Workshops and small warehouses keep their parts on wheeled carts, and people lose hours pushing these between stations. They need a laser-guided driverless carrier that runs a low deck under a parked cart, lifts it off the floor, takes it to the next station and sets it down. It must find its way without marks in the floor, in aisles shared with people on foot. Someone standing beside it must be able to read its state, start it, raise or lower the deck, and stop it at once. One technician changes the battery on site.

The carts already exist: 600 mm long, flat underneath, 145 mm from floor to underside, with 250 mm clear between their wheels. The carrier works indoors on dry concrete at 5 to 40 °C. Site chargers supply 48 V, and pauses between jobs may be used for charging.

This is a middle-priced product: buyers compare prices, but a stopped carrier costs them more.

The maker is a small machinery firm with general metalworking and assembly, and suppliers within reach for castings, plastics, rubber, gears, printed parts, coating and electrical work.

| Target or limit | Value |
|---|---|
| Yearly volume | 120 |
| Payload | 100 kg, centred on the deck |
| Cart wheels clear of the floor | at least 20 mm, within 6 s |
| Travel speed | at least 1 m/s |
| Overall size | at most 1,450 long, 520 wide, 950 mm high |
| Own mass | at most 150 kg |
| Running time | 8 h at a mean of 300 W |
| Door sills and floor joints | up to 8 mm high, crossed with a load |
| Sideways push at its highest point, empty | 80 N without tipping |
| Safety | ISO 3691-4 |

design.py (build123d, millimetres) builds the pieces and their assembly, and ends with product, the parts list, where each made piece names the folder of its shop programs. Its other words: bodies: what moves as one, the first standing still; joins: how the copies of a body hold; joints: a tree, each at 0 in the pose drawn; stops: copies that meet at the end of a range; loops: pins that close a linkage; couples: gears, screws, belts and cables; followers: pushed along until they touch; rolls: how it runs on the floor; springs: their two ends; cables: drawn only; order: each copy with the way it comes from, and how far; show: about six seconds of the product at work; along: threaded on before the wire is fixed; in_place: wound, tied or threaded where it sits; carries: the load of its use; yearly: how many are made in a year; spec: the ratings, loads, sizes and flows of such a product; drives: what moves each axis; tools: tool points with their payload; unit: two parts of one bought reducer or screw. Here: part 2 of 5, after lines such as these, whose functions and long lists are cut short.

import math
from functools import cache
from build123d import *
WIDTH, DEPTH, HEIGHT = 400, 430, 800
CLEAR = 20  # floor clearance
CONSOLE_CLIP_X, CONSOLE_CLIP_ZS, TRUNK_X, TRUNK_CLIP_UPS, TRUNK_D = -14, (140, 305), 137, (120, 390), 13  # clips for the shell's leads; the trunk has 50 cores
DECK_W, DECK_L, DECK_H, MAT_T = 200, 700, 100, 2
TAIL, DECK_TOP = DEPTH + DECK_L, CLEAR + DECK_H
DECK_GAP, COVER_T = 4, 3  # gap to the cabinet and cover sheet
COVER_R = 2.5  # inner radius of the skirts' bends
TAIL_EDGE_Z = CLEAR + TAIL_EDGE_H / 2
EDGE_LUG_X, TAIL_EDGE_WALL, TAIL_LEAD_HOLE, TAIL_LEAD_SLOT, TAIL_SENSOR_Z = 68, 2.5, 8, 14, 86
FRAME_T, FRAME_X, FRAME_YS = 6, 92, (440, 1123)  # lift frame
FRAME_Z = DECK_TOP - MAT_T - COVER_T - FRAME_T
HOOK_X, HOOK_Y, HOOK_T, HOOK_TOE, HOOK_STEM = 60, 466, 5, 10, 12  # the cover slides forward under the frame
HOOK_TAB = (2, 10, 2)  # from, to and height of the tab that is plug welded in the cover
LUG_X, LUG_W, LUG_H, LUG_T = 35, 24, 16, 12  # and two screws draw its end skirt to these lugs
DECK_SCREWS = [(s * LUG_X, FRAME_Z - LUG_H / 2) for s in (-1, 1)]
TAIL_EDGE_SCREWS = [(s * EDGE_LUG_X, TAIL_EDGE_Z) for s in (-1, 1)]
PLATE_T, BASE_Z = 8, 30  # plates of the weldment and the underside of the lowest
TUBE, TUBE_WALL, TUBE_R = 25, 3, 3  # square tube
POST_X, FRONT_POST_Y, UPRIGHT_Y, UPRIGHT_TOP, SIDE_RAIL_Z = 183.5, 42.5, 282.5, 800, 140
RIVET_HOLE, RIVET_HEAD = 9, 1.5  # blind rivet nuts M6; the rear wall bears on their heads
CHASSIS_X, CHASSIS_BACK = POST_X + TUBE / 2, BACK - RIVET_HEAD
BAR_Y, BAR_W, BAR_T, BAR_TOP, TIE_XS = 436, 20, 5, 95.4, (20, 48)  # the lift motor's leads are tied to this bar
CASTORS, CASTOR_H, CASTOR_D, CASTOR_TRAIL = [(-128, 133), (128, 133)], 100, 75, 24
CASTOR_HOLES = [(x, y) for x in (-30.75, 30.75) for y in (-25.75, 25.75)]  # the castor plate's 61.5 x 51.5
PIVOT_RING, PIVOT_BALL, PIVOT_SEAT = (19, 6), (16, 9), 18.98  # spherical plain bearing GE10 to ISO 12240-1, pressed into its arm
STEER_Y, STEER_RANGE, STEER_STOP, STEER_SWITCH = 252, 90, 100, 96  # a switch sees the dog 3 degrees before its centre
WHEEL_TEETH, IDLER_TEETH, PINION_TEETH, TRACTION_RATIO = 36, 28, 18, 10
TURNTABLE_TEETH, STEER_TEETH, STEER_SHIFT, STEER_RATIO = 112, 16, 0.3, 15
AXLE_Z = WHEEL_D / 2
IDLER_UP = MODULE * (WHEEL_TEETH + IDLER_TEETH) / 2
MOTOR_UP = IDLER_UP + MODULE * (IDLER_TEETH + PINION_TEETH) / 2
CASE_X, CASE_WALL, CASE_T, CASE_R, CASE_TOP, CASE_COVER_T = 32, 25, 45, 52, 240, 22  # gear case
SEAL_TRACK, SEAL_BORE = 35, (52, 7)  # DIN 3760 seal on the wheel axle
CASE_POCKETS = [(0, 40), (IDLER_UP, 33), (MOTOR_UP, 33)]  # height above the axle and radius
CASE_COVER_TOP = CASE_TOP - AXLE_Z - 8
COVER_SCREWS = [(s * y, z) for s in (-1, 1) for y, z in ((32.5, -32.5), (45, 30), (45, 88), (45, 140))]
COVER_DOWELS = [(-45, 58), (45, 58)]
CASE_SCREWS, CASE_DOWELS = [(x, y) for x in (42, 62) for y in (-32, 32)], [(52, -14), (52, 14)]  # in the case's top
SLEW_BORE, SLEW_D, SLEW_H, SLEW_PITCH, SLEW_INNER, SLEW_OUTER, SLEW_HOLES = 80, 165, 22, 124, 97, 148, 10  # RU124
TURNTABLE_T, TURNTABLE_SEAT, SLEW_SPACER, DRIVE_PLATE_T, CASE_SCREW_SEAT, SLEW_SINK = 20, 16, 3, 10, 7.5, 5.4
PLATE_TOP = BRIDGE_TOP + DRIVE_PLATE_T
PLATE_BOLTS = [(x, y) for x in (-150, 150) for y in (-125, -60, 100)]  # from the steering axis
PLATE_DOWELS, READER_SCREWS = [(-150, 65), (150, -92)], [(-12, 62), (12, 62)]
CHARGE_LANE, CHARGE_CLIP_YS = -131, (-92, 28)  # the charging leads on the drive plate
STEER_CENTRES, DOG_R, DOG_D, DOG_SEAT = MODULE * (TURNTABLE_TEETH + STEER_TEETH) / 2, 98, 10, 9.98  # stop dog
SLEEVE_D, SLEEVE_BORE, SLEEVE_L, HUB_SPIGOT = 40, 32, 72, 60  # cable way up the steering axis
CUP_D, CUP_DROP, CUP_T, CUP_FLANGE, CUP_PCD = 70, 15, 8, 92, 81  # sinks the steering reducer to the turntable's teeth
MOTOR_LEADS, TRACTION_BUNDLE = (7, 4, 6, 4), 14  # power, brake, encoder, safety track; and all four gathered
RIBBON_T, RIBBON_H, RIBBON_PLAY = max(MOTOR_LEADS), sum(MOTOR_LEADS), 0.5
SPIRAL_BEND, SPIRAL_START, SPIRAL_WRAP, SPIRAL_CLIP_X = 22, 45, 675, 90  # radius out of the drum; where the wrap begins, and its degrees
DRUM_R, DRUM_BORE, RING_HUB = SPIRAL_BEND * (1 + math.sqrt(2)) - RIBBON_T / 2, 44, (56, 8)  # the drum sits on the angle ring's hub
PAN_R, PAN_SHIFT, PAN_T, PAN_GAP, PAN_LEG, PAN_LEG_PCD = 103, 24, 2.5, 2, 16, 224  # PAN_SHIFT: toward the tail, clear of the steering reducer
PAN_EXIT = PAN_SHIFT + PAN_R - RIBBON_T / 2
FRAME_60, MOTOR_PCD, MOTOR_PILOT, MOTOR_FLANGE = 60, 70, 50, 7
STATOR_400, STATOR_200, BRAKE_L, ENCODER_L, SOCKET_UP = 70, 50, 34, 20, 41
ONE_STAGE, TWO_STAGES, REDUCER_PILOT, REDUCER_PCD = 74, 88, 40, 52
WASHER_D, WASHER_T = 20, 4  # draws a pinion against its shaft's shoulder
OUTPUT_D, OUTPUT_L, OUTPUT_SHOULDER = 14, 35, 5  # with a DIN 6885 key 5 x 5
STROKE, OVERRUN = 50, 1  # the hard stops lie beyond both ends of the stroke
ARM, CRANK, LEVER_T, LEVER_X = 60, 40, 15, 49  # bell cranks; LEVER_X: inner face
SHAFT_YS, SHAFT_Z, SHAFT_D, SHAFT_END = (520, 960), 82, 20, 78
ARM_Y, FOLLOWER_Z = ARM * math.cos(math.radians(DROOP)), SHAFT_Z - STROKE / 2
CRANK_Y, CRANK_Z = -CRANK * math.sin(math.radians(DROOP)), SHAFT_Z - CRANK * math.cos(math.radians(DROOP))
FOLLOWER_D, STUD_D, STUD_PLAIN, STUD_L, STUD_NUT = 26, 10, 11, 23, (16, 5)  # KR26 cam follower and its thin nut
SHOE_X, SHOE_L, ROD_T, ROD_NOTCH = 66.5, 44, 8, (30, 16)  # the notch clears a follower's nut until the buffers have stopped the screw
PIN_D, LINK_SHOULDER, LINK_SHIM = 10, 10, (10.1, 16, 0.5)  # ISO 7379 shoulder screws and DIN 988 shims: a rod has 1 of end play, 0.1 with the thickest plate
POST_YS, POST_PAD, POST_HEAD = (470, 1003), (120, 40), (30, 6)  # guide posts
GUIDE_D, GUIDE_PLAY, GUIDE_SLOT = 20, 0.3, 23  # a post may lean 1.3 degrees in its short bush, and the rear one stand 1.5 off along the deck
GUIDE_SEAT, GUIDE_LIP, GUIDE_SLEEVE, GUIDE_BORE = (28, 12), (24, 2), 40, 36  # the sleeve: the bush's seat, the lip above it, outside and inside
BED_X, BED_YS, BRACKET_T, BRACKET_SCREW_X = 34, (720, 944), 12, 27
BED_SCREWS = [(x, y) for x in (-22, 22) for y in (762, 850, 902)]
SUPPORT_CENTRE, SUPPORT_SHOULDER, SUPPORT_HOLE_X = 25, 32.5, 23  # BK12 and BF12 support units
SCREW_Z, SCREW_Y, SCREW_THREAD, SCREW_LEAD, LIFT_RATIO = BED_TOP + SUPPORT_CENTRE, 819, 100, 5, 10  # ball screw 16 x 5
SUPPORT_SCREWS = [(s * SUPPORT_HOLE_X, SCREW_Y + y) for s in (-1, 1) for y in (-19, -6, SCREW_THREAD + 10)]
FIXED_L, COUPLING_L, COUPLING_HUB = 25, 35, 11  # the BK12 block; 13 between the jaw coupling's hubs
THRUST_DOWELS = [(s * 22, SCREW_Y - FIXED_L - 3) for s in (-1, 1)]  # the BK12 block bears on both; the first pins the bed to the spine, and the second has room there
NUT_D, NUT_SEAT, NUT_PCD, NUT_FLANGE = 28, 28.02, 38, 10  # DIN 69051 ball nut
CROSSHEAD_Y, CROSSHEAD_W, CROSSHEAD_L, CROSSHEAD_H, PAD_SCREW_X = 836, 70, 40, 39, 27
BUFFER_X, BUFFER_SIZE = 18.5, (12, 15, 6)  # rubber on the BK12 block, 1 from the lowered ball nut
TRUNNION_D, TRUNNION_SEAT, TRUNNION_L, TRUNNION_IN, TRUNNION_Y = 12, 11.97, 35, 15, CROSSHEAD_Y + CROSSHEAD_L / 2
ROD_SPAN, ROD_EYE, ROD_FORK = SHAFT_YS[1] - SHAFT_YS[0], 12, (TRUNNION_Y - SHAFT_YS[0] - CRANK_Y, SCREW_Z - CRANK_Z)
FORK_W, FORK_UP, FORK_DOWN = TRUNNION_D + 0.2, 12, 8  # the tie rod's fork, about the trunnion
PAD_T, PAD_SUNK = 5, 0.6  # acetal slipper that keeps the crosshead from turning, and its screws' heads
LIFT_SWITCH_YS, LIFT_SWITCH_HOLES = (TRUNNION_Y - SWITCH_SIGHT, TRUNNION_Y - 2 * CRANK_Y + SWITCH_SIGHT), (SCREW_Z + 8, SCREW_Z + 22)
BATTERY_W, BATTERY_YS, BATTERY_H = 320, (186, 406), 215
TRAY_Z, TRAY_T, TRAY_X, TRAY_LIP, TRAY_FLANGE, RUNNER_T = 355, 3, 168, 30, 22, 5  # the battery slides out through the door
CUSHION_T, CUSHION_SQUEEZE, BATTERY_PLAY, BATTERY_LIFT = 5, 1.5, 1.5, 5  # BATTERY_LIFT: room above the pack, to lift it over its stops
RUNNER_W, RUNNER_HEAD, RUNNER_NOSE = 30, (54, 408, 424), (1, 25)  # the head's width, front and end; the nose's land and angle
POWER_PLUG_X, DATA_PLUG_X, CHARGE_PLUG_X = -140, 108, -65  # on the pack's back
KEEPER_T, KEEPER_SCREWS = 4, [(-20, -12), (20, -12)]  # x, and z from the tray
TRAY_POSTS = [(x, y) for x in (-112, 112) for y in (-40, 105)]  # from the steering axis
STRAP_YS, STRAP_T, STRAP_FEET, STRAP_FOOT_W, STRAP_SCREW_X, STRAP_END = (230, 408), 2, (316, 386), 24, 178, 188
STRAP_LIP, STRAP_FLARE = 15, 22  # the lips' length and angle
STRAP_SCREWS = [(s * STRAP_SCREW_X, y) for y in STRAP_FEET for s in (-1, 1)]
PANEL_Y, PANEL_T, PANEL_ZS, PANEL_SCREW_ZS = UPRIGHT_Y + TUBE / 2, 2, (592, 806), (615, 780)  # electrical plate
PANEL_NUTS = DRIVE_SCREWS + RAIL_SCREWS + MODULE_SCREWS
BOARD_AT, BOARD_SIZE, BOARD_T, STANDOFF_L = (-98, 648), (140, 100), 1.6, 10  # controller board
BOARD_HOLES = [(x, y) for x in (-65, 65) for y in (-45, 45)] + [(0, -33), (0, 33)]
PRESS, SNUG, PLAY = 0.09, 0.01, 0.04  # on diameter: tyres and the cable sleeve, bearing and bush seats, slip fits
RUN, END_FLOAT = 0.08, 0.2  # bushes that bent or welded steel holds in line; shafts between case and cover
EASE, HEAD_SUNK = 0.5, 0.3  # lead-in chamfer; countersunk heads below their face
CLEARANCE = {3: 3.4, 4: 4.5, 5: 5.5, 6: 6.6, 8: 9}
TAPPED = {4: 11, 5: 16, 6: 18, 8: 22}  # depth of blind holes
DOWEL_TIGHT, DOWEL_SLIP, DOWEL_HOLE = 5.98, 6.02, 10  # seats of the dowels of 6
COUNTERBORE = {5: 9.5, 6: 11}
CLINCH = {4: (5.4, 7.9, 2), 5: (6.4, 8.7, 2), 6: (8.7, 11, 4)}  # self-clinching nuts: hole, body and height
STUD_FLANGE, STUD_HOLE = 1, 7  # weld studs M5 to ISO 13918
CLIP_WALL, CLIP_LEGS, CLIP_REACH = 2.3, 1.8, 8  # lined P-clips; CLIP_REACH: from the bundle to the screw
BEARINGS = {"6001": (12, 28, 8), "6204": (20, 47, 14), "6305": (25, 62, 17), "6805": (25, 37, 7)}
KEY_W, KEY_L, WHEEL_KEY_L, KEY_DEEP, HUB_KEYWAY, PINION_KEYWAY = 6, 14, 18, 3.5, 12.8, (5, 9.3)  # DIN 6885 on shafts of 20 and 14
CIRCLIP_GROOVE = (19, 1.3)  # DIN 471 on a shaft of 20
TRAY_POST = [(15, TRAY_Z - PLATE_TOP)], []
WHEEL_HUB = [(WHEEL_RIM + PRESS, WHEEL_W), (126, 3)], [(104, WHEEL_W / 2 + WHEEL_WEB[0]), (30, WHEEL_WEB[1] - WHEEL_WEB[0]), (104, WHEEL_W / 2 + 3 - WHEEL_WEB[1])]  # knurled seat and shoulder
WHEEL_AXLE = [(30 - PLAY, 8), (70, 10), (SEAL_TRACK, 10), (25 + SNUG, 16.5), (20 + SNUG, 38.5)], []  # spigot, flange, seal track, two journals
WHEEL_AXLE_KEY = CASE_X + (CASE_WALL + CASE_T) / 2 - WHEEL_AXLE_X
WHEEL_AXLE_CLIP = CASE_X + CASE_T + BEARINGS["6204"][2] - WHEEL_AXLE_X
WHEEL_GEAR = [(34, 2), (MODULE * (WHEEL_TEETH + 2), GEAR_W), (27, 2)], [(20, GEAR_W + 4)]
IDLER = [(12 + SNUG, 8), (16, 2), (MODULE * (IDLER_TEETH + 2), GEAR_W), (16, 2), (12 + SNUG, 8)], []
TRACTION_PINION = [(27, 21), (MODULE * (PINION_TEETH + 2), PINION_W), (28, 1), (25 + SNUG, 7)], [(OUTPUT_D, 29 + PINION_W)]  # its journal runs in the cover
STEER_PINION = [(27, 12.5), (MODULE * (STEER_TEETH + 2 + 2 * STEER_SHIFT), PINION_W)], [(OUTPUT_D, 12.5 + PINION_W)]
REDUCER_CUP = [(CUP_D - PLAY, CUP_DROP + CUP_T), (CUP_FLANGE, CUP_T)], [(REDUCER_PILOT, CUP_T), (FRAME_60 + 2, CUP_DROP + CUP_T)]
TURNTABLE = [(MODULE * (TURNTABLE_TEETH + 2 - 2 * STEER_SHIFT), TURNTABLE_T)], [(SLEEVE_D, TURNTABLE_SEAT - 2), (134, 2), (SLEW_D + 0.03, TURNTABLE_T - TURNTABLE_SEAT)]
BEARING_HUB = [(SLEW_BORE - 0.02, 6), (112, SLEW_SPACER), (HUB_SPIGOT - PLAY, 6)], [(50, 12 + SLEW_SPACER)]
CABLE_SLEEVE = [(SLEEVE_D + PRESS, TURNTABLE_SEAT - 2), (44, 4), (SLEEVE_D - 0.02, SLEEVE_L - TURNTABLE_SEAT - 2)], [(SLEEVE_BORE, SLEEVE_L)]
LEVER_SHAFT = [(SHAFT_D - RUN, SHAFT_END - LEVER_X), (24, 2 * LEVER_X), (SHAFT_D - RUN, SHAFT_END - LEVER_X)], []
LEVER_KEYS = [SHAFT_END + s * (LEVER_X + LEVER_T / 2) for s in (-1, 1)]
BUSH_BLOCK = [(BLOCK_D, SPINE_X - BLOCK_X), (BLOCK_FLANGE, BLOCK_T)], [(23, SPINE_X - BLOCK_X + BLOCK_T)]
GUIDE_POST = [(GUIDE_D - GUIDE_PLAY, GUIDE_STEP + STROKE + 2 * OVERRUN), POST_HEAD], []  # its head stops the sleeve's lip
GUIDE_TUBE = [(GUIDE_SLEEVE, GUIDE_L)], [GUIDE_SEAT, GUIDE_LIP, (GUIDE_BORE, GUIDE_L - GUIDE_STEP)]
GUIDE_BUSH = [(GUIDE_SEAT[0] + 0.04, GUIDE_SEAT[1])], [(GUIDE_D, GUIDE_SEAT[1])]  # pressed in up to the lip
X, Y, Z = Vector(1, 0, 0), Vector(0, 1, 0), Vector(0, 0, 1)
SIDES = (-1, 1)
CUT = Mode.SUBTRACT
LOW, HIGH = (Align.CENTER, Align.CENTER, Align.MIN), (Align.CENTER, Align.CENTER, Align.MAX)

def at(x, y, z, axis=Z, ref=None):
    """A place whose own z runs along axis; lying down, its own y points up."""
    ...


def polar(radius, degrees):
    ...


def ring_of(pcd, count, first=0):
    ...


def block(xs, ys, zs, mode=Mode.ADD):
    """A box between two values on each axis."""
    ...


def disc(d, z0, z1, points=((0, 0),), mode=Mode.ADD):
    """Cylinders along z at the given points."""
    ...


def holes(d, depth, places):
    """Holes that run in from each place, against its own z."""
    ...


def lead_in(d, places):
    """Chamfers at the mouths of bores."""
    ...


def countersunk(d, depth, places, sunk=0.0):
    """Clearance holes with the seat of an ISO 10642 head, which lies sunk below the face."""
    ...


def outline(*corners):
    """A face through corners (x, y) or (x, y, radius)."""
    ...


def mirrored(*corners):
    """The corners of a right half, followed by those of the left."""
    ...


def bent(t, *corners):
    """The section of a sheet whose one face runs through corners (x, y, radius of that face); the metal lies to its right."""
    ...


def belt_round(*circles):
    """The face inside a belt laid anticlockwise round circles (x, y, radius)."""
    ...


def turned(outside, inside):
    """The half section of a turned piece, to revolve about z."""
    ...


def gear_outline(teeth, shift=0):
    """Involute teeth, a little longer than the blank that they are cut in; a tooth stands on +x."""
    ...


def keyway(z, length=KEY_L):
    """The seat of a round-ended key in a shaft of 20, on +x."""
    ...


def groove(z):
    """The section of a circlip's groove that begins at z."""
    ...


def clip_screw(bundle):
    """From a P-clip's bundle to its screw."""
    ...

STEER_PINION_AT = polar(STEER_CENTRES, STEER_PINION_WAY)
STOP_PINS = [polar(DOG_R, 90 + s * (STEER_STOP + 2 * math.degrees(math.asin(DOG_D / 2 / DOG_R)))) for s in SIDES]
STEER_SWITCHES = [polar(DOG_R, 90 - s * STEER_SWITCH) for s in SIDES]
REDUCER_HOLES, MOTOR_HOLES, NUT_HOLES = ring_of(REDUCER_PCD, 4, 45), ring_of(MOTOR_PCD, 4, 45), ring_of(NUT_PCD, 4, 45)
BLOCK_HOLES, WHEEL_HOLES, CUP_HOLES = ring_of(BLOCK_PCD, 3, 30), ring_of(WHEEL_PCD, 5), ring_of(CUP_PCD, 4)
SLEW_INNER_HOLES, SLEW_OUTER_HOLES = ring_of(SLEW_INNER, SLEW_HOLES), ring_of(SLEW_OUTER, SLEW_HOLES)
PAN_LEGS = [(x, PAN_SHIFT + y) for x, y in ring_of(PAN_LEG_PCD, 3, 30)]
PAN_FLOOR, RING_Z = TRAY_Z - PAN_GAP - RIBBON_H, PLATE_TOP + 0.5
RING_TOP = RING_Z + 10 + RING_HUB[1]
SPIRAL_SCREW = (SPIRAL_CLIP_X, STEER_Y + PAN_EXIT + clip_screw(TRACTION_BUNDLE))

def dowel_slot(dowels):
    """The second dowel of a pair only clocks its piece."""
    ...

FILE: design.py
def make_drive_plate(stock=0.0):
    with BuildPart() as plate:
        with BuildSketch():
            add(outline(*mirrored((164, -156, 12), (164, 70, 10), (161, 126, 12))))
            with Locations((70, -104)):
                RectangleRounded(110, 44, 12, mode=CUT)  # window for greasing the teeth
        extrude(amount=DRIVE_PLATE_T)
        through = lambda d, points: disc(d, 0, DRIVE_PLATE_T, points, CUT)
        through(HUB_SPIGOT - 2 * stock, [(0, 0)])
        through(CUP_D - 2 * stock, [STEER_PINION_AT])
        through(5, [(STEER_PINION_AT[0] + x, STEER_PINION_AT[1] + y) for x, y in CUP_HOLES])  # M5
        with Locations(*[(x, y, DRIVE_PLATE_T) for x, y in SLEW_INNER_HOLES]):
            CounterBoreHole(CLEARANCE[5] / 2, COUNTERBORE[5] / 2, SLEW_SINK)
        through(CLEARANCE[8], PLATE_BOLTS)
        through(CLEARANCE[6], TRAY_POSTS)
        through(DOWEL_SLIP, PLATE_DOWELS[:1])
        if not stock:
            extrude(dowel_slot(PLATE_DOWELS), DRIVE_PLATE_T, mode=CUT)
        through(5, [(CHARGE_LANE - clip_screw(10), y) for y in CHARGE_CLIP_YS] + PAN_LEGS)  # M5
        through(DOG_SEAT, STOP_PINS)
        through(12.4, STEER_SWITCHES)
        through(3, READER_SCREWS)  # M3
        lead_in(HUB_SPIGOT - 2 * stock, [at(0, 0, 0, -Z)])
        lead_in(CUP_D - 2 * stock, [at(*STEER_PINION_AT, DRIVE_PLATE_T)])
        lead_in(DOWEL_SLIP, [at(x, y, 0, -Z) for x, y in PLATE_DOWELS[:1]])
        lead_in(DOG_SEAT, [at(x, y, 0, -Z) for x, y in STOP_PINS])
    return plate.part


def make_reducer_cup():
    """Holds the steering reducer so low that the pinion's teeth lie on its shaft."""
    with BuildPart() as cup:
        revolve(turned(*REDUCER_CUP), Axis.Z)
        with Locations(*REDUCER_HOLES, *CUP_HOLES):
            Hole(CLEARANCE[5] / 2)
    return cup.part


def make_bearing_hub():
    """Centres the slewing bearing's inner ring in the drive plate and holds the outer ring clear."""
    with BuildPart() as hub:
        revolve(turned(*BEARING_HUB), Axis.Z)
        with Locations(*SLEW_INNER_HOLES):
            Hole(CLEARANCE[5] / 2)
    return hub.part


def make_turntable():
    with BuildPart() as gear:
        revolve(turned(*TURNTABLE), Axis.Z)
        extrude(gear_outline(TURNTABLE_TEETH, -STEER_SHIFT), TURNTABLE_T, dir=Z, mode=Mode.INTERSECT)
        disc(5, 0, TURNTABLE_T, SLEW_OUTER_HOLES, CUT)  # M5
        disc(CLEARANCE[6], 0, TURNTABLE_T, CASE_SCREWS, CUT)
        disc(COUNTERBORE[6], CASE_SCREW_SEAT, TURNTABLE_T, CASE_SCREWS, CUT)
        disc(DOWEL_SLIP, 0, TURNTABLE_T, CASE_DOWELS[:1], CUT)
        extrude(dowel_slot(CASE_DOWELS), TURNTABLE_T, mode=CUT)
        disc(DOG_SEAT, 0, TURNTABLE_T, [(0, DOG_R)], CUT)
        lead_in(DOWEL_SLIP, [at(x, y, 0, -Z) for x, y in CASE_DOWELS[:1]])
        lead_in(DOG_SEAT, [at(0, DOG_R, TURNTABLE_T)])
    return gear.part


def make_cable_sleeve():
    with BuildPart() as sleeve:
        revolve(turned(*CABLE_SLEEVE), Axis.Z)
    return sleeve.part


def make_cable_pan():
    """Floor and outer wall of the clock spring; the battery tray is its lid. The origin is the steering axis, on the drive plate."""
    floor, top, half = PAN_FLOOR - PLATE_TOP, TRAY_Z - PLATE_TOP - 1, RIBBON_T / 2
    lip = PAN_EXIT - half - RIBBON_PLAY - PAN_T
    with BuildPart() as pan:
        disc(2 * (PAN_R + PAN_T), floor - PAN_T, top, [(0, PAN_SHIFT)])
        block((0, PAN_R / 2), (lip - PAN_T, PAN_EXIT + half + PAN_T), (floor - PAN_T, top))
        disc(2 * PAN_R, floor, top, [(0, PAN_SHIFT)], CUT)
        block((0, PAN_R / 2), (lip, PAN_EXIT + half), (floor, top), CUT)  # the ribbon leaves on a tangent
        disc(2 * PAN_T, floor - PAN_T, top, [(math.sqrt((PAN_R + PAN_T / 2) ** 2 - (lip - PAN_SHIFT) ** 2), lip)])  # past a round lip
        disc(2 * (DRUM_R + PAN_GAP), 0, floor, mode=CUT)
        disc(PAN_LEG, 0, top, PAN_LEGS)
        disc(COUNTERBORE[6], PAN_T, top, PAN_LEGS, CUT)
        disc(CLEARANCE[5], 0, PAN_T, PAN_LEGS, CUT)
    return pan.part


def make_cable_drum():
    """The clock spring's core. The ribbon comes up its bore and out round the horn, where a post keeps it. z = 0 lies on the angle ring's hub."""
    (hub, skirt), floor, horn = RING_HUB, PAN_FLOOR - RING_TOP, 2 * SPIRAL_BEND - RIBBON_T
    top, post = floor + RIBBON_H, SPIRAL_START + 36
    with BuildPart() as drum:
        disc(2 * DRUM_R, floor - PAN_T, top)
        disc(2 * (DRUM_R - PAN_T), floor, top, mode=CUT)
        extrude(Pos(0, 0, floor) * outline((0, 0), polar(PAN_R, SPIRAL_START), polar(PAN_R, post)), RIBBON_H, mode=CUT)
        disc(2 * PAN_T, floor, top, [polar(DRUM_R - PAN_T - 0.1, post)])
        disc(horn - 0.2, floor, top, [(SPIRAL_BEND, SPIRAL_BEND)])
        disc(horn - 2 * PAN_T - 0.4, floor, top, [(SPIRAL_BEND, SPIRAL_BEND)], CUT)
        disc(hub + 8, 0.5 - skirt, floor)
        disc(hub + 0.3, -skirt, 0, mode=CUT)
        lead_in(hub + 0.3, [at(0, 0, 0.5 - skirt, -Z)])
        disc(DRUM_BORE, 0, floor, mode=CUT)
        disc(hub, PAN_T, floor - PAN_T, mode=CUT)
        holes(4.2, 5, [at(hub / 2 + 4, 0, -skirt / 2, X)])  # the ring's set screw stands in it
    return drum.part


def keyed_gear(blank, teeth, shift, way):
    """A hobbed gear with a broached keyway (width, reach from the axis) on +x."""
    length = sum(step for _, step in blank[0])
    with BuildPart() as gear:
        revolve(turned(*blank), Axis.Z)
        extrude(gear_outline(teeth, shift), length, dir=Z, mode=Mode.INTERSECT)
        block((0, way[1]), (-way[0] / 2, way[0] / 2), (0, length), CUT)
    return gear.part


def make_steering_pinion():
    return keyed_gear(STEER_PINION, STEER_TEETH, STEER_SHIFT, PINION_KEYWAY)


def make_traction_pinion():
    return keyed_gear(TRACTION_PINION, PINION_TEETH, 0, PINION_KEYWAY)


def make_pinion_washer():
    with BuildPart() as washer:
        disc(WASHER_D, 0, WASHER_T)
        Hole(CLEARANCE[5] / 2)
    return washer.part


def make_wheel_gear():
    return keyed_gear(WHEEL_GEAR, WHEEL_TEETH, 0, (KEY_W, HUB_KEYWAY))


def make_idler():
    with BuildPart() as idler:
        revolve(turned(*IDLER), Axis.Z)
        extrude(gear_outline(IDLER_TEETH), sum(step for _, step in IDLER[0]), dir=Z, mode=Mode.INTERSECT)
    return idler.part


def case_outline(top):
    return outline(*mirrored((CASE_R, -CASE_R, CASE_R), (CASE_R, top, 5)))


def case_pocket():
    with BuildSketch() as pocket:
        for up, radius in CASE_POCKETS:
            with Locations((0, up)):
                Circle(radius)
        fillet([v for v in pocket.vertices() if min(abs(v.Y - up) for up, _ in CASE_POCKETS) > 1], 6)
    return pocket.sketch


# Bores in the gear case's floor and in its cover: height above the axle, diameter and depth
# The wheel is overhung. With the rated load and the castors hanging free the 6305 beside it takes 3.6 kN and the 6204 in the cover 2.1 kN:
# each lasts 30,000 h at full speed and bears three times that at rest.
BEARING_SEATS = [(0, *BEARINGS["6305"][1:]), (IDLER_UP, *BEARINGS["6001"][1:])]
COVER_SEATS = [(up, BEARINGS[code][1], BEARINGS[code][2] + END_FLOAT) for up, code in ((0, "6204"), (IDLER_UP, "6001"), (MOTOR_UP, "6805"))]
CASE_RELIEFS, COVER_RELIEFS = [(0, 48, CASE_WALL), (IDLER_UP, 22, 9)], [(0, 41, 19), (IDLER_UP, 22, 9), (MOTOR_UP, 33, 15)]
CASE_COUNTERBORE, CASE_REDUCER_SEAT = 9, 16


def make_gear_case():
    """The wheel's leg and grease case. Its origin is on the axle, in the face toward the wheel."""
    top = CASE_TOP - AXLE_Z
    with BuildPart() as case:
        extrude(case_outline(top), CASE_T)
        extrude(Pos(0, 0, CASE_WALL) * case_pocket(), CASE_T, mode=CUT)
        for up, d, depth in BEARING_SEATS + CASE_RELIEFS:
            holes(d, depth, [at(0, up, CASE_WALL)])
        for up, d, _ in BEARING_SEATS:
            lead_in(d, [at(0, up, CASE_WALL)])
        for up, d, depth in ((0, *SEAL_BORE), (MOTOR_UP, REDUCER_PILOT, CASE_WALL)):
            holes(d, depth, [at(0, up, 0, -Z)])
            lead_in(d, [at(0, up, 0, -Z)])
        disc(CLEARANCE[5], 0, CASE_T, [(x, MOTOR_UP + y) for x, y in REDUCER_HOLES], CUT)
        disc(CASE_COUNTERBORE, CASE_REDUCER_SEAT, CASE_T, [(x, MOTOR_UP + y) for x, y in REDUCER_HOLES], CUT)
        disc(5, CASE_T - TAPPED[5], CASE_T, COVER_SCREWS, CUT)  # M5
        disc(DOWEL_TIGHT, CASE_T - DOWEL_HOLE, CASE_T, COVER_DOWELS, CUT)
        holes(6, TAPPED[6], [at(y, top, x - CASE_X, Y) for x, y in CASE_SCREWS])  # M6
        holes(DOWEL_TIGHT, DOWEL_HOLE, [at(y, top, x - CASE_X, Y) for x, y in CASE_DOWELS])
    return case.part


def make_gear_cover():
    """Shuts the case on liquid gasket. Its joint face is z = 0."""
    with BuildPart() as cover:
        extrude(case_outline(CASE_COVER_TOP), -CASE_COVER_T)
        for up, d, depth in COVER_SEATS + COVER_RELIEFS:
            holes(d, depth, [at(0, up, 0)])
        for up, d, _ in COVER_SEATS:
            lead_in(d, [at(0, up, 0)])
        disc(CLEARANCE[5], -CASE_COVER_T, 0, COVER_SCREWS, CUT)
        disc(DOWEL_SLIP, -DOWEL_HOLE, 0, COVER_DOWELS, CUT)
    return cover.part


def make_wheel_axle():
    with BuildPart() as axle:
        revolve(turned(*WHEEL_AXLE), Axis.Z)
        revolve(groove(WHEEL_AXLE_CLIP), Axis.Z, mode=CUT)
        extrude(keyway(WHEEL_AXLE_KEY, WHEEL_KEY_L), SHAFT_D, mode=CUT)
        with Locations(*WHEEL_HOLES):
            Hole(8 / 2)  # M8
    return axle.part


def make_wheel_hub():
    with BuildPart() as hub:
        revolve(turned(*WHEEL_HUB), Axis.Z)
        with Locations(*WHEEL_HOLES):
            Hole(CLEARANCE[8] / 2)
    return hub.part


# ---- Lift
def make_lever_shaft():
    with BuildPart() as shaft:
        revolve(turned(*LEVER_SHAFT), Axis.Z)
        for z in LEVER_KEYS:
            extrude(keyway(z), SHAFT_D, mode=CUT)
    return shaft.part


def make_lever():
    """Bell crank: the arm along x lifts, the crank along -y is drawn by a tie rod."""
    with BuildPart() as lever:
        extrude(belt_round((0, 0, 20), (0, -CRANK, 11.5), (ARM, 0, 13)), LEVER_T)
        Hole(SHAFT_D / 2)
        lead_in(SHAFT_D, [at(0, 0, 0, -Z), at(0, 0, LEVER_T)])
        block((0, HUB_KEYWAY), (-KEY_W / 2, KEY_W / 2), (0, LEVER_T), CUT)
        disc(STUD_D, 0, LEVER_T, [(ARM, 0)], CUT)  # H7 for the follower's stud
        disc(8, 0, LEVER_T, [(0, -CRANK)], CUT)  # M8
    return lever.part


def make_tie_rod(stock=0.0):
    """Joins two cranks; the crosshead's trunnion rises and falls in its fork."""
    span, (fork, high), slot, half = ROD_SPAN, ROD_FORK, FORK_W / 2 - stock, 12
    nut, wide, floor = ARM_Y - CRANK_Y, ROD_NOTCH[0] / 2, half - ROD_NOTCH[1]
    with BuildPart() as rod:
        extrude(outline((-half, -half, half), (span + half, -half, half), (span + half, half, half), (fork + 26, half, 10), (fork + 17, high + FORK_UP, 2), (fork + slot, high + FORK_UP),
                        (fork + slot, high - FORK_DOWN + stock, slot), (fork - slot, high - FORK_DOWN + stock, slot), (fork - slot, high + FORK_UP), (fork - 17, high + FORK_UP, 2),
                        (fork - 26, half, 10), (nut + wide, half, 2), (nut + wide, floor, 10), (nut - wide, floor, 10), (nut - wide, half, 2), (-half, half, half)), ROD_T)
        disc(ROD_EYE, 0, ROD_T, [(0, 0), (span, 0)], CUT)
        lead_in(ROD_EYE, [at(x, 0, ROD_T) for x in (0, span)])
    return rod.part


def make_bush_block():
    with BuildPart() as housing:
        revolve(turned(*BUSH_BLOCK), Axis.Z)
        with Locations(*BLOCK_HOLES):
            Hole(CLEARANCE[5] / 2)
    return housing.part


def make_lift_bed():
    with BuildPart() as bed:
        extrude(outline(*mirrored((18, BED_YS[0] + 2, 2), (18, BED_YS[0] - 6, 2), (BED_X, BED_YS[0] - 6, 3), (BED_X, BED_YS[1] - 30),
                                  (BED_X - 4, BED_YS[1] - 24), (BED_X - 4, BED_YS[1], 3))), PLATE_T)  # notched for the reducer and the link pins
        disc(6, 0, PLATE_T, BED_SCREWS + SUPPORT_SCREWS, CUT)  # M6
        disc(DOWEL_TIGHT, 0, PLATE_T, THRUST_DOWELS, CUT)
        lead_in(DOWEL_TIGHT, [at(x, y, PLATE_T) for x, y in THRUST_DOWELS])
        countersunk(5, PLATE_T, [at(s * BRACKET_SCREW_X, BED_YS[0] + BRACKET_T / 2, 0, -Z) for s in SIDES])
    return bed.part


def bracket_outline():
    return outline(*mirrored((BED_X, -SUPPORT_CENTRE, 1), (BED_X, 31, 8)))


def make_motor_bracket():
    with BuildPart() as bracket:
        extrude(bracket_outline(), BRACKET_T)
        Hole(REDUCER_PILOT / 2)
        lead_in(REDUCER_PILOT, [at(0, 0, 0, -Z)])
        disc(CLEARANCE[5], 0, BRACKET_T, REDUCER_HOLES, CUT)
        holes(5, TAPPED[5], [at(s * BRACKET_SCREW_X, -SUPPORT_CENTRE, BRACKET_T / 2, -Y) for s in SIDES])  # M5
    return bracket.part


def crosshead_outline():
    return outline(*mirrored((CROSSHEAD_W / 2, -CROSSHEAD_H / 2, 2), (CROSSHEAD_W / 2, CROSSHEAD_H / 2, 2)))


def make_crosshead():
    """Holds the ball nut, whose flange seats on z = 0."""
    trunnions = [at(s * CROSSHEAD_W / 2, 0, -CROSSHEAD_L / 2, X * s) for s in SIDES]
    with BuildPart() as crosshead:
        extrude(crosshead_outline(), -CROSSHEAD_L)
        Hole(NUT_SEAT / 2)
        lead_in(NUT_SEAT, [Pos()])
        disc(5, -TAPPED[5], 0, NUT_HOLES, CUT)  # M5
        holes(TRUNNION_SEAT, TRUNNION_IN, trunnions)
        lead_in(TRUNNION_SEAT, trunnions)
        holes(4, TAPPED[4], [at(s * PAD_SCREW_X, -CROSSHEAD_H / 2, -CROSSHEAD_L / 2, -Y) for s in SIDES])  # M4
    return crosshead.part


def make_slide_pad():
    with BuildPart() as pad:
        with BuildSketch():
            RectangleRounded(2 * BED_X, CROSSHEAD_L, 3)
        extrude(amount=PAD_T)
        countersunk(4, PAD_T, [at(s * PAD_SCREW_X, 0, 0, -Z) for s in SIDES], PAD_SUNK)
    return pad.part

def make_lift_buffer():
    """The lift drive's lower stop, of 90 Shore A. The pair give 1.5 under the screw's greatest force."""
    with BuildPart() as buffer:
        with BuildSketch():
            RectangleRounded(*BUFFER_SIZE[:2], 1)
        extrude(amount=BUFFER_SIZE[2])
    return buffer.part


def make_lift_frame():
    with BuildPart() as frame:
        with BuildSketch():
            add(outline(*mirrored((FRAME_X, FRAME_YS[0], 5), (FRAME_X, FRAME_YS[1], 5))))
            with Locations(*[(0, y) for y in (590, 740, 890)]):
                RectangleRounded(100, 120, 15, mode=CUT)
            with Locations(*[(0, y) for y in POST_YS]):
                Circle(GUIDE_SLEEVE / 2 + 0.1, mode=CUT)
            with Locations(*[(s * HOOK_X, HOOK_Y + (HOOK_TOE + HOOK_STEM + 1) / 2) for s in SIDES]):
                RectangleRounded(HOOK_T + 1.5, HOOK_TOE + HOOK_STEM + 3, 1, mode=CUT)
            with Locations((0, FRAME_YS[1])):
                RectangleRounded(28, 90, 6, mode=CUT)  # the tail sensor lifts out here with the cover
        extrude(amount=FRAME_T)
    return frame.part


def make_frame_lug():
    with BuildPart() as lug:
        Box(LUG_W, LUG_H, LUG_T, align=LOW)
        Hole(6 / 2)  # M6
    return lug.part


def make_lift_shoe(stock=0.0):
    """It only rests on a cam follower (320 N/mm2 with the rated load), so the lift cannot pull the deck down. The origin is on the floor, below the lever shaft."""
    middle, track = (ARM + ARM_Y) / 2, FOLLOWER_Z + FOLLOWER_D / 2 - stock
    with BuildPart() as shoe:
        extrude(outline((middle - SHOE_L / 2, FRAME_Z), (middle - SHOE_L / 2, track), (middle + SHOE_L / 2, track), (middle + SHOE_L / 2, FRAME_Z)), PLATE_T)
    return shoe.part


def make_guide_sleeve():
    with BuildPart() as sleeve:
        revolve(turned(*GUIDE_TUBE), Axis.Z)
    return sleeve.part


def make_guide_bush():
    """The front one, which places the deck."""
    with BuildPart() as bush:
        revolve(turned(*GUIDE_BUSH), Axis.Z)
    return bush.part


def guide_slot():
    with BuildSketch() as slot:
        SlotOverall(GUIDE_SLOT, GUIDE_D + PLAY, rotation=90)
    return slot.sketch


def make_slotted_bush():
    """The rear one, which only holds the deck in line: its slot lies along the deck."""
    with BuildPart() as bush:
        revolve(turned(*GUIDE_BUSH), Axis.Z)
        extrude(guide_slot(), GUIDE_SEAT[1], mode=CUT)
    return bush.part


def make_guide_post():
    with BuildPart() as post:
        revolve(turned(*GUIDE_POST), Axis.Z)
        holes(8, TAPPED[8], [at(0, 0, 0, -Z)])  # M8
        holes(4, 4, [at(s * 9, 0, GUIDE_POST[0][0][1] + POST_HEAD[1]) for s in SIDES])  # for a pin spanner
    return post.part


# ---- Deck
def make_deck_cover():
    top, side, outer, front = DECK_TOP - MAT_T, DECK_W / 2, COVER_R + COVER_T, DEPTH + DECK_GAP
    relief = outer + 3
    with BuildPart() as cover:
        extrude(Plane.XZ.offset(-TAIL) * bent(COVER_T, (-side, CLEAR), (-side, top, outer), (side, top, outer), (side, CLEAR)), TAIL - front)
        block((-side, side), (TAIL - outer, TAIL), (top - relief, top), CUT)  # corner reliefs
        extrude(Plane.YZ * bent(COVER_T, (TAIL - 2 * outer, top), (TAIL, top, outer), (TAIL, CLEAR)), side - outer, both=True)  # end skirt
        through = lambda d, points: holes(d, COVER_T, [at(x, TAIL, z, Y) for x, z in points])
        through(18.4, [(0, TAIL_SENSOR_Z)])
        through(7.5, DECK_SCREWS)
        with BuildSketch(Plane.XZ.offset(-TAIL)):  # notches for the tail edge's lugs and lead
            with Locations(*[(x, CLEAR) for x, _ in TAIL_EDGE_SCREWS]):
                RectangleRounded(LUG_W + 6, 2 * (TAIL_EDGE_Z - CLEAR) + LUG_H + 8, 2)
            with Locations((0, CLEAR)):
                SlotOverall(2 * (TAIL_EDGE_Z - CLEAR + OVERRUN) + TAIL_LEAD_SLOT, TAIL_LEAD_SLOT, rotation=90)
        extrude(amount=COVER_T, mode=CUT)
        for s in SIDES:
            block([s * HOOK_X + k * (HOOK_T / 2 + 0.1) for k in SIDES], (HOOK_Y + HOOK_TAB[0] - 0.1, HOOK_Y + HOOK_TAB[1] + 0.1), (top - COVER_T, top), CUT)
    return cover.part


def make_cover_hook():
    """Its toe runs in under the lift frame. The origin is the stem's front, at the frame's underside"""
    start, end, high = HOOK_TAB
    with BuildPart() as hook:
        extrude(outline((0, FRAME_T), (0, -0.5), (3 - HOOK_TOE, -0.5), (-HOOK_TOE, -2), (-HOOK_TOE, -7, 1), (HOOK_STEM, -7, 3), (HOOK_STEM, FRAME_T),
                        (end, FRAME_T), (end, FRAME_T + high), (start, FRAME_T + high), (start, FRAME_T)), HOOK_T)
    return hook.part


def make_deck_mat():
    with BuildPart() as mat:
        with BuildSketch():
            RectangleRounded(DECK_W - 2, DECK_L - DECK_GAP - 1, 1)
        extrude(amount=MAT_T)
    return mat.part


# ---- Battery tray and electrical plate
def make_tray_post():
    with BuildPart() as post:
        revolve(turned(*TRAY_POST), Axis.Z)
        holes(6, TAPPED[6], [at(0, 0, 0, -Z), at(0, 0, TRAY_Z - PLATE_TOP)])  # M6
    return post.part


TRAY_FRONT = BATTERY_YS[0] - CUSHION_T + CUSHION_SQUEEZE  # the lip's inner face


def make_battery_tray():
    """A lip in front stops the battery; the flange behind takes its keeper."""
    back = BATTERY_YS[1]
    with BuildPart() as tray:
        extrude(Plane.YZ * bent(TRAY_T, (TRAY_FRONT, TRAY_LIP), (TRAY_FRONT, TRAY_T, TRAY_T), (back, TRAY_T, 2 * TRAY_T), (back, -TRAY_FLANGE)), TRAY_X, both=True)
        with BuildSketch():
            with Locations(*[(0, y) for y in STRAP_FEET]):
                RectangleRounded(2 * STRAP_END, STRAP_FOOT_W, 4)  # ears for the strap
        extrude(amount=TRAY_T)
        disc(CLEARANCE[6], 0, TRAY_T, [(x, STEER_Y + y) for x, y in TRAY_POSTS], CUT)
        disc(CLINCH[6][0], 0, TRAY_T, STRAP_SCREWS, CUT)
        disc(CLINCH[5][0], 0, TRAY_T, [SPIRAL_SCREW], CUT)
        holes(CLINCH[6][0], TRAY_T, [at(x, back, z, Y) for x, z in KEEPER_SCREWS])
    return tray.part


def make_battery_runner(bevel=True):
    """It reaches to the door. Its head stops the pack while the pack's middle is still on it, and its nose is bevelled."""
    (wide, neck, end), (land, angle), half = RUNNER_HEAD, RUNNER_NOSE, RUNNER_W / 2
    with BuildPart() as runner:
        extrude(outline(*mirrored((half, BATTERY_YS[0] + 3, 5), (half, neck, 1), (wide / 2, neck, 1), (wide / 2, end, 1))), RUNNER_T)
        if bevel:
            extrude(Plane.YZ * outline((end, land), (end, RUNNER_T), (end - (RUNNER_T - land) / math.tan(math.radians(angle)), RUNNER_T)), wide, both=True, mode=CUT)
        countersunk(6, RUNNER_T, [at(0, STEER_Y + y, RUNNER_T) for _, y in TRAY_POSTS[:2]], HEAD_SUNK)
    return runner.part


def make_battery_keeper():
    with BuildPart() as keeper:
        extrude(outline(*mirrored((45, -TRAY_FLANGE, 4), (45, TRAY_LIP, 4))), KEEPER_T)
        disc(CLEARANCE[6], 0, KEEPER_T, KEEPER_SCREWS, CUT)
    return keeper.part


def make_battery_cushion():
    with BuildPart() as cushion:
        with BuildSketch():
            RectangleRounded(100, 16, 3)
        extrude(amount=CUSHION_T)
    return cushion.part


def make_battery_strap():
    """A hood that stays in place: its flared mouth leads the battery in, and its length keeps the drawn pack level."""
    side, high, outer = BATTERY_W / 2 + BATTERY_PLAY, RUNNER_T + BATTERY_H + BATTERY_LIFT, 2 * STRAP_T
    (front, back), (along, flare) = STRAP_YS, polar(STRAP_LIP, STRAP_FLARE)
    root = back + STRAP_T
    with BuildPart() as strap:
        for y in STRAP_FEET:
            extrude(Plane.XZ.offset(-y) * bent(STRAP_T, (STRAP_END, 0), (side, 0, outer), (side, 2 * outer)), STRAP_FOOT_W / 2, both=True)
        extrude(Plane.XY.offset(30) * bent(STRAP_T, (side, front), (side, root, outer), (side + flare, root + along)), high - 65)
        mirror(about=Plane.YZ)
        extrude(Plane.XZ.offset(-back) * bent(STRAP_T, (side, outer), (side, high, STRAP_T), (-side, high, STRAP_T), (-side, outer)), back - front)
        extrude(Plane.YZ * bent(STRAP_T, (root + along, high + flare), (root, high, outer), (front, high)), DATA_PLUG_X - 13, both=True)
        disc(CLEARANCE[6], 0, STRAP_T, STRAP_SCREWS, CUT)
    return strap.part


def make_electrical_plate():
    """Its face toward the door is y = 0; the flanges stiffen it between the uprights."""
    (low, high), outer, flange = PANEL_ZS, 2 * PANEL_T, -14
    with BuildPart() as plate:
        extrude(Plane.YZ * bent(PANEL_T, (flange, high), (0, high, outer), (0, low, outer), (flange, low)), CHASSIS_X - TUBE - 3, both=True)
        with BuildSketch(Plane.XZ):
            with Locations((0, (low + high) / 2)):
                RectangleRounded(2 * CHASSIS_X, high - low - 16, 3)
        extrude(amount=PANEL_T)
        block((TRUNK_X - 19, CHASSIS_X), (flange, 0), (high - 8, high), CUT)  # the shell's trunk lead passes over it here
        through = lambda d, points: holes(d, PANEL_T, [at(x, 0, z, Y) for x, z in points])
        through(STUD_HOLE + 0.5, [(s * POST_X, z) for s in SIDES for z in PANEL_SCREW_ZS])
        through(CLINCH[4][0], PANEL_NUTS)
        through(4.2, [(BOARD_AT[0] + x, BOARD_AT[1] + y) for x, y in BOARD_HOLES])  # clinch standoffs M3
    return plate.part


def make_controller_board():
    with BuildPart() as board:
        with BuildSketch():
            Rectangle(*BOARD_SIZE)
            with Locations(*BOARD_HOLES):
                Circle(3.2 / 2, mode=CUT)
        extrude(amount=BOARD_T)
    return board.part


# ---- Bought: standard parts
CAP_HEAD, BUTTON_HEAD = {3: 5.5, 4: 7, 5: 8.5, 6: 10, 8: 13}, {3: 5.7, 4: 7.6, 5: 9.5, 6: 10.5, 8: 14}
CAP_KEY, LOW_KEY = {3: 2.5, 4: 3, 5: 4, 6: 5, 8: 6}, {3: 2, 4: 2.5, 5: 3, 6: 4, 8: 5}


def hexagon(across, z):
    return Pos(0, 0, z) * outline(*ring_of(across / math.cos(math.pi / 6), 6))


@cache
def make_screw(standard, d, length):
    """ISO 4762 cap, ISO 7380 button or ISO 10642 countersunk head."""
    head = {"ISO4762": [(d / 2, 0), (CAP_HEAD[d] / 2, 0), (CAP_HEAD[d] / 2, 0.9 * d), (CAP_HEAD[d] / 2 - 0.1 * d, d)],
            "ISO7380": [(d / 2, 0), (BUTTON_HEAD[d] / 2, 0), (BUTTON_HEAD[d] / 2, 0.08 * d), (0.4 * BUTTON_HEAD[d], 0.34 * d), (0.42 * d, 0.55 * d)],
            "ISO10642": [(d / 2, -0.62 * d), (1.12 * d, 0)]}[standard]
    top = head[-1][1]
    with BuildPart() as screw:
        revolve(Plane.XZ * outline((0, -length), (0.38 * d, -length), (d / 2, 0.12 * d - length), *head, (0, top)), Axis.Z)
        extrude(hexagon((CAP_KEY if standard == "ISO4762" else LOW_KEY)[d], top), -0.4 * d, mode=CUT)
    return screw.part


def make_set_screw(length):
    with BuildPart() as screw:
        disc(4, -length, 0)
        extrude(hexagon(2, 0), -2.5, mode=CUT)
    return screw.part


def make_shoulder_screw(shoulder):
    """ISO 7379 with a shoulder of 10 and an M8 thread."""
    with BuildPart() as pin:
        disc(8, -13, 0)
        disc(PIN_D - PLAY, 0, shoulder)
        disc(16, shoulder, shoulder + 7)
        extrude(hexagon(5, shoulder + 7), -4, mode=CUT)
    return pin.part


@cache
def make_nut(d, across, high):
    with BuildPart() as nut:
        extrude(hexagon(across, 0), high)
        Hole(d / 2)
    return nut.part


def make_lock_nut():
    """ISO 7040 M5, with its nylon insert."""
    with BuildPart() as nut:
        extrude(hexagon(8, 0), 4.7)
        disc(7.5, 4.7, 6.2)
        Hole(5 / 2)
    return nut.part


def make_flange_nut():
    """DIN 6923 M5."""
    with BuildPart() as nut:
        extrude(hexagon(8, 0), 5)
        revolve(Plane.XZ * outline((0, 0), (5.9, 0), (5.9, 1), (3.8, 1.9), (0, 1.9)), Axis.Z)
        Hole(5 / 2)
    return nut.part


@cache
def make_clinch_nut(d):
    hole, body, high = CLINCH[d]
    with BuildPart() as nut:
        disc(body, 0, high)
        disc(hole, -0.9, 0)
        Hole(d / 2)
    return nut.part


def make_rivet_nut():
    """As it goes in; setting folds its neck to a collar behind the wall"""
    with BuildPart() as nut:
        disc(13, 0, RIVET_HEAD)
        disc(RIVET_HOLE - 0.1, -14, 0)
        Hole(6 / 2)
        disc(7.2, -7.5, RIVET_HEAD, mode=CUT)
    return nut.part


@cache
def make_cable_clip(bundle):
    """A P-clip on z = 0, its bundle along y and its screw toward +x."""
    radius, screw = bundle / 2 + CLIP_WALL, clip_screw(bundle)
    with BuildPart() as clip:
        with Locations(at(0, 0, radius, Y)):
            Cylinder(radius, 12)
        block((-1, screw), (-6, 6), (0, CLIP_LEGS))
        disc(12, 0, CLIP_LEGS, [(screw, 0)])
        holes(bundle, 14, [at(0, 7, radius, Y)])
        disc(5.3, 0, CLIP_LEGS, [(screw, 0)], CUT)
    return clip.part


def make_cable_tie():
    """Drawn tight through the cross bar, whose top is z = 0; its head lies below."""
    wide, low, high, thick = TIE_XS[1] - TIE_XS[0], -BAR_T, 7.4, 1.3
    with BuildPart() as tie:
        with BuildSketch(Plane.XZ):
            with Locations((sum(TIE_XS) / 2, (low + high) / 2)):
                RectangleRounded(wide + thick, high - low + 2 * thick, 2.3)
                RectangleRounded(wide - thick, high - low, 1, mode=CUT)
        extrude(amount=4.8 / 2, both=True)
        block((TIE_XS[0] + 6, TIE_XS[0] + 14), (-3.95, 3.95), (low - 5.6, low))
    return tie.part


@cache
def make_ring(bore, outside, high, edge=0.0):
    """A washer, spring, plain bush or clinch standoff."""
    with BuildPart() as ring:
        disc(outside, 0, high)
        if edge:
            chamfer(ring.edges().filter_by(GeomType.CIRCLE), edge)
        Hole(bore / 2)
    return ring.part


@cache
def make_dowel(d, length):
    with BuildPart() as dowel:
        disc(d, 0, length)
        chamfer(dowel.edges().filter_by(GeomType.CIRCLE), d / 10)
    return dowel.part


def make_key(length):
    with BuildPart() as key:
        extrude(keyway(0, length), KEY_W)
    return key.part


def make_circlip():
    with BuildPart() as clip:
        with BuildSketch():
            with Locations((0, 0.5)):
                Circle(11.6)
            with Locations((0, -10.7)):
                RectangleRounded(11.6, 4.6, 1)
            Circle(CIRCLIP_GROOVE[0] / 2, mode=CUT)
            with Locations((0, -10)):
                Rectangle(3.6, 10, mode=CUT)
            with Locations((-3.8, -11), (3.8, -11)):
                Circle(1, mode=CUT)
        extrude(amount=1.2)
    return clip.part


def make_flanged_bush():
    with BuildPart() as bush:
        disc(23, 0, 15)
        disc(30, -1.5, 0)
        Hole(SHAFT_D / 2 + 0.01)
    return bush.part


def race_of(code):
    bore, outside, _ = BEARINGS[code]
    return bore + 0.32 * (outside - bore)


@cache
def make_inner_ring(code):
    bore, _, wide = BEARINGS[code]
    with BuildPart() as ring:
        revolve(turned([(race_of(code), wide)], [(bore, wide)]), Axis.Z)
    return ring.part


@cache
def make_outer_ring(code):
    """With the balls and seals, which stand back from both faces."""
    _, outside, wide = BEARINGS[code]
    land = outside - race_of(code) + BEARINGS[code][0]
    with BuildPart() as ring:
        disc(outside, 0, wide)
        chamfer(ring.edges().filter_by(GeomType.CIRCLE), 0.6)
        Hole(race_of(code) / 2 + 0.02)
        disc(land, 0, 0.3, mode=CUT)
        disc(land, wide - 0.3, wide, mode=CUT)
    return ring.part


def ball_row(play=0.0, mode=Mode.ADD):
    middle = BEARINGS["6305"][2] / 2
    disc(race_of("6305") + 8 + 2 * play, middle - 4 - play, middle + 4 + play, mode=mode)


def make_axle_bearing_inner():
    with BuildPart() as ring:
        add(make_inner_ring("6305"))
        ball_row()
        Hole(BEARINGS["6305"][0] / 2)
    return ring.part


def make_axle_bearing_outer():
    with BuildPart() as ring:
        add(make_outer_ring("6305"))
        ball_row(0.02, CUT)
    return ring.part


def make_pivot_ball():
    (d, wide), half = PIVOT_BALL, PIVOT_BALL[1] / 2
    with BuildPart() as ball:
        Sphere(d / 2)
        block((-d, d), (-d, d), (-half, half), Mode.INTERSECT)
        disc(PIN_D, -wide, wide, mode=CUT)
    return ball.part


def make_pivot_ring():
    with BuildPart() as ring:
        Cylinder(PIVOT_RING[0] / 2, PIVOT_RING[1])
        Sphere(PIVOT_BALL[0] / 2 + 0.02, mode=CUT)
    return ring.part


def make_lip_seal():
    lip, rim, wide = SEAL_TRACK / 2, SEAL_BORE[0] / 2, SEAL_BORE[1]
    with BuildPart() as seal:
        revolve(Plane.XZ * outline((lip + 1, 0), (rim - 0.6, 0), (rim, 0.6), (rim, wide - 0.6), (rim - 0.6, wide), (rim - 2, wide), (rim - 2, 1.5),
                                   (lip + 2, 1.5), (lip + 2, wide - 1), (lip, wide - 2), (lip + 1, 2)), Axis.Z)
    return seal.part


def make_grommet(hole, lip, bore, wall):
    with BuildPart() as grommet:
        disc(lip, -wall - 2, 2)
        fillet(grommet.edges().filter_by(GeomType.CIRCLE), 1)
        disc(lip + 1, -wall, 0, mode=CUT)
        disc(hole, -wall, 0)
        Hole(bore / 2)
    return grommet.part


def make_weld_stud():
    with BuildPart() as stud:
        disc(6.5, 0, STUD_FLANGE)
        disc(5, 0, 12)
    return stud.part


# ---- Bought: drive parts
def slew_race():
    r, middle = SLEW_PITCH / 2, SLEW_H / 2
    return [(r, 0), (r, middle - 6), (r + 6, middle), (r, middle + 6), (r, SLEW_H)]


def make_slewing_inner_ring():
    with BuildPart() as ring:
        revolve(Plane.XZ * outline((SLEW_BORE / 2 + 1, 0), *[(r - 0.05, z) for r, z in slew_race()], (SLEW_BORE / 2 + 1, SLEW_H), (SLEW_BORE / 2, SLEW_H - 1), (SLEW_BORE / 2, 1)), Axis.Z)
        disc(5, 0, SLEW_H, SLEW_INNER_HOLES, CUT)
    return ring.part


def make_slewing_outer_ring():
    with BuildPart() as ring:
        revolve(Plane.XZ * outline((SLEW_D / 2 - 1, 0), *slew_race(), (SLEW_D / 2 - 1, SLEW_H), (SLEW_D / 2, SLEW_H - 1), (SLEW_D / 2, 1)), Axis.Z)
        with Locations(*[(x, y, SLEW_H) for x, y in SLEW_OUTER_HOLES]):
            CounterBoreHole(CLEARANCE[5] / 2, COUNTERBORE[5] / 2, SLEW_SINK)
    return ring.part


def motor_section(z):
    """60 square, with its corners fluted for the screws."""
    half, flute = FRAME_60 / 2, 19.5
    return Pos(0, 0, z) * outline(*mirrored((flute, -half), (flute, -flute, 4), (half, -flute), (half, flute), (flute, flute, 4), (flute, half)))


def motor_socket(x, z):
    """A keyed plug in its socket; the lead leaves along the motor."""
    block((x - 4.8, x + 4.8), (FRAME_60 / 2 - 3, SOCKET_UP + 6), (z - 8, z + 8))


@cache
def make_stator(length):
    """The flange seats on z = 0."""
    with BuildPart() as stator:
        with BuildSketch():
            RectangleRounded(FRAME_60, FRAME_60, 4)
        extrude(amount=-MOTOR_FLANGE)
        extrude(motor_section(0), -length)
        disc(MOTOR_PILOT, 0, 3)
        motor_socket(-10, -length / 2)
        disc(CLEARANCE[5], -MOTOR_FLANGE, 0, MOTOR_HOLES, CUT)
        disc(15.04, -length, 3, mode=CUT)  # the rotor's two bearings
        disc(31, 9 - length, -9, mode=CUT)
    return stator.part


def make_brake():
    with BuildPart() as brake:
        extrude(motor_section(0), -BRAKE_L)
        motor_socket(0, -BRAKE_L / 2)
        disc(15.04, -BRAKE_L, 0, mode=CUT)
        disc(41, -10.2, -5.8, mode=CUT)
    return brake.part


def make_encoder():
    with BuildPart() as encoder:
        extrude(motor_section(0), -ENCODER_L)
        motor_socket(10, -ENCODER_L / 2)
        disc(32, -12, 0, mode=CUT)
    return encoder.part


def shaft_key(z, length):
    """The key that a motor's or reducer's shaft comes with, on +x."""
    with BuildSketch(Plane.YZ) as key:
        with Locations((0, z)):
            SlotOverall(length, PINION_KEYWAY[0], rotation=90)
    return key.sketch


@cache
def make_rotor(length, brake):
    with BuildPart() as rotor:
        disc(OUTPUT_D - SNUG, 0, 28)
        extrude(shaft_key(17, 20), PINION_KEYWAY[1] - 0.3)
        disc(15, -length - brake - 6, 3)
        disc(30, 9.05 - length, -9.05)  # magnets
        if brake:
            disc(40, -length - 10, -length - 6)  # brake disc
        disc(28, -length - brake - 8, -length - brake - 6)  # code disc
    return rotor.part


@cache
def make_reducer(length):
    """The output face is z = 0."""
    with BuildPart() as case:
        disc(FRAME_60, -length, 0)
        disc(REDUCER_PILOT - 0.02, 0, 3)
        with BuildSketch(Plane.XY.offset(-length)):
            RectangleRounded(FRAME_60, FRAME_60, 4)
        extrude(amount=24)
        disc(5, -12, 0, REDUCER_HOLES, CUT)
        disc(5, -length, 12 - length, MOTOR_HOLES, CUT)
        disc(MOTOR_PILOT + 0.04, -length, 3.5 - length, mode=CUT)
        disc(28.04, -length, 30 - length, mode=CUT)
        disc(45, 30 - length, -16, mode=CUT)  # ring gear
        disc(17.04, -16, 3, mode=CUT)
    return case.part


@cache
def make_reducer_output(length):
    """Planet carrier and keyed shaft, with an M5 centre hole."""
    with BuildPart() as output:
        disc(44, 34 - length, -16.05)
        disc(17, -17, OUTPUT_SHOULDER)
        disc(OUTPUT_D - SNUG, 0, OUTPUT_L)
        extrude(shaft_key((OUTPUT_SHOULDER + OUTPUT_L) / 2, 25), PINION_KEYWAY[1] - 0.3)
        disc(5, OUTPUT_L - 16, OUTPUT_L, mode=CUT)
        disc(10.1, 34 - length, 44 - length, mode=CUT)
    return output.part


def make_reducer_input():
    """Keyed hollow shaft and sun gear; z = 0 is the motor's flange."""
    with BuildPart() as coupling:
        disc(28, 6, 30)
        disc(32, 30.05, 33.9)
        disc(10, 30, 43.9)
        disc(OUTPUT_D, 6, 28.5, mode=CUT)
        block((0, PINION_KEYWAY[1]), (-PINION_KEYWAY[0] / 2, PINION_KEYWAY[0] / 2), (6, 28.5), CUT)
    return coupling.part


COUPLING_SCREW = at(9.5, 4, COUPLING_L - COUPLING_HUB / 2, Y)


def make_jaw_coupling():
    """Keyed on the reducer's side, clamped on the screw's; neither shaft reaches into the spider."""
    jaws = (COUPLING_HUB, COUPLING_L - COUPLING_HUB)
    with BuildPart() as coupling:
        disc(30, 0, COUPLING_L)
        disc(31, *jaws, mode=CUT)
        disc(29, *jaws)
        disc(OUTPUT_D, 0, jaws[0] + 1, mode=CUT)
        block((0, PINION_KEYWAY[1]), (-PINION_KEYWAY[0] / 2, PINION_KEYWAY[0] / 2), (0, jaws[0]), CUT)
        disc(10, jaws[1] - 1, COUPLING_L, mode=CUT)
        block((0, 15), (-0.5, 0.5), (jaws[1], COUPLING_L), CUT)  # slit
        holes(4, 20, [COUPLING_SCREW])
        holes(CLEARANCE[4], 4, [COUPLING_SCREW])
        holes(7.5, 12, [COUPLING_SCREW * Pos(0, 0, 12)])
    return coupling.part


def make_ball_screw():
    """Ends machined for BK12 and BF12; z = 0 is the shoulder."""
    with BuildPart() as screw:
        revolve(turned([(10, 15), (12, 36), (16, SCREW_THREAD), (10, 11)], []).moved(Pos(0, 0, -51)), Axis.Z)
    return screw.part


def make_ball_nut():
    with BuildPart() as nut:
        disc(48, -NUT_FLANGE, 0)
        Box(48, 40, 2 * NUT_FLANGE, mode=Mode.INTERSECT)
        disc(NUT_D, 0, CROSSHEAD_L)
        disc(CLEARANCE[5], -NUT_FLANGE, 0, NUT_HOLES, CUT)
        Hole(16 / 2 + 0.05)
    return nut.part


@cache
def make_support(length, rows, bore, seat):
    """Housing of a screw support unit with its bearings' outer rings."""
    shoulder = SUPPORT_SHOULDER - SUPPORT_CENTRE
    with BuildPart() as housing:
        extrude(outline(*mirrored((30, -SUPPORT_CENTRE), (30, shoulder), (17, shoulder), (17, 18))), length)
        Hole(bore / 2 + 0.02)
        disc(bore + 5, *seat, mode=CUT)
        holes(CLEARANCE[6], SUPPORT_SHOULDER, [at(s * SUPPORT_HOLE_X, shoulder, z, Y) for s in SIDES for z in rows])
    return housing.part


@cache
def make_support_bearing(journal, length, bore, seat):
    """Inner rings and balls of a support unit."""
    with BuildPart() as rings:
        disc(bore, 0, length)
        disc(bore + 4.9, seat[0] + 0.02, seat[1] - 0.02)
        Hole(journal / 2)
    return rings.part


def make_follower_stud():
    with BuildPart() as stud:
        disc(STUD_D - SNUG, -STUD_PLAIN, 0)
        disc(STUD_D, -STUD_L, -STUD_PLAIN)
        disc(18, 0, 0.6)
        disc(14, 0, 13.2)
        disc(18, 12.6, 13.2)
        extrude(hexagon(5, 13.2), -5, mode=CUT)
    return stud.part


@cache
def make_tyre(outside, rim, wide):
    with BuildPart() as tyre:
        disc(outside, 0, wide)
        fillet(tyre.edges().filter_by(GeomType.CIRCLE), 3)
        Hole(rim / 2)
    return tyre.part


def make_sleeve_insert():
    """A slit rubber bush that grips the traction leads in the sleeve's top, so that they turn with it."""
    with BuildPart() as insert:
        disc(SLEEVE_BORE + 0.4, -14, 0)
        disc(SLEEVE_D - 2, 0, 1.5)
        Hole(TRACTION_BUNDLE / 2)
    return insert.part


def make_encoder_ring():
    with BuildPart() as ring:
        disc(81.5, 0, 10)
        disc(RING_HUB[0], 10, 10 + RING_HUB[1])
        Hole(SLEEVE_D / 2)
        holes(4, 9, [at(RING_HUB[0] / 2, 0, 10 + RING_HUB[1] / 2, X)])
    return ring.part


def make_encoder_reader():
    with BuildPart() as reader:
        block((-17, 17), (38, 68), (0, 11))
        disc(82, 0, 11, mode=CUT)
        disc(CLEARANCE[3], 0, 11, READER_SCREWS, CUT)
    return reader.part


@cache
def make_barrel_sensor(d, length):
    """Threaded barrel with its plug; the sensing face is z = 0."""
    with BuildPart() as sensor:
        disc(d, 0, length - 10)
        disc(10, length - 10, length)
    return sensor.part


def make_lift_switch():
    with BuildPart() as switch:
        block((-9, 9), (-9, 28), (0, 22))
        disc(4, 0, 8, [(0, z - SCREW_Z) for z in LIFT_SWITCH_HOLES], CUT)
    return switch.part


# ---- Bought: swivel castor, its plate's top at z = 0
CASTOR_AXLE = (CASTOR_TRAIL, CASTOR_D / 2 - CASTOR_H)


def make_castor_plate():
    with BuildPart() as plate:
        with BuildSketch():
            RectangleRounded(77, 67, 6)
            with Locations(*CASTOR_HOLES):
                Circle(8.2 / 2, mode=CUT)
        extrude(amount=-3)
        disc(48, -9, 0)
        disc(10, -21, 0)
        disc(16, -21, -19.05)
    return plate.part


def make_castor_fork():
    with BuildPart() as fork:
        extrude(Plane.YZ * belt_round((-20, -20, 5), (*CASTOR_AXLE, 10), (20, -20, 5)), 18.5, both=True)
        block((-15.5, 15.5), (-30, 40), (-CASTOR_H, -19), CUT)
        disc(50, -15, -9.05)
        disc(10.1, -20, -9, mode=CUT)
        with Locations(at(0, *CASTOR_AXLE, X)):
            Cylinder(4, 40)
    return fork.part
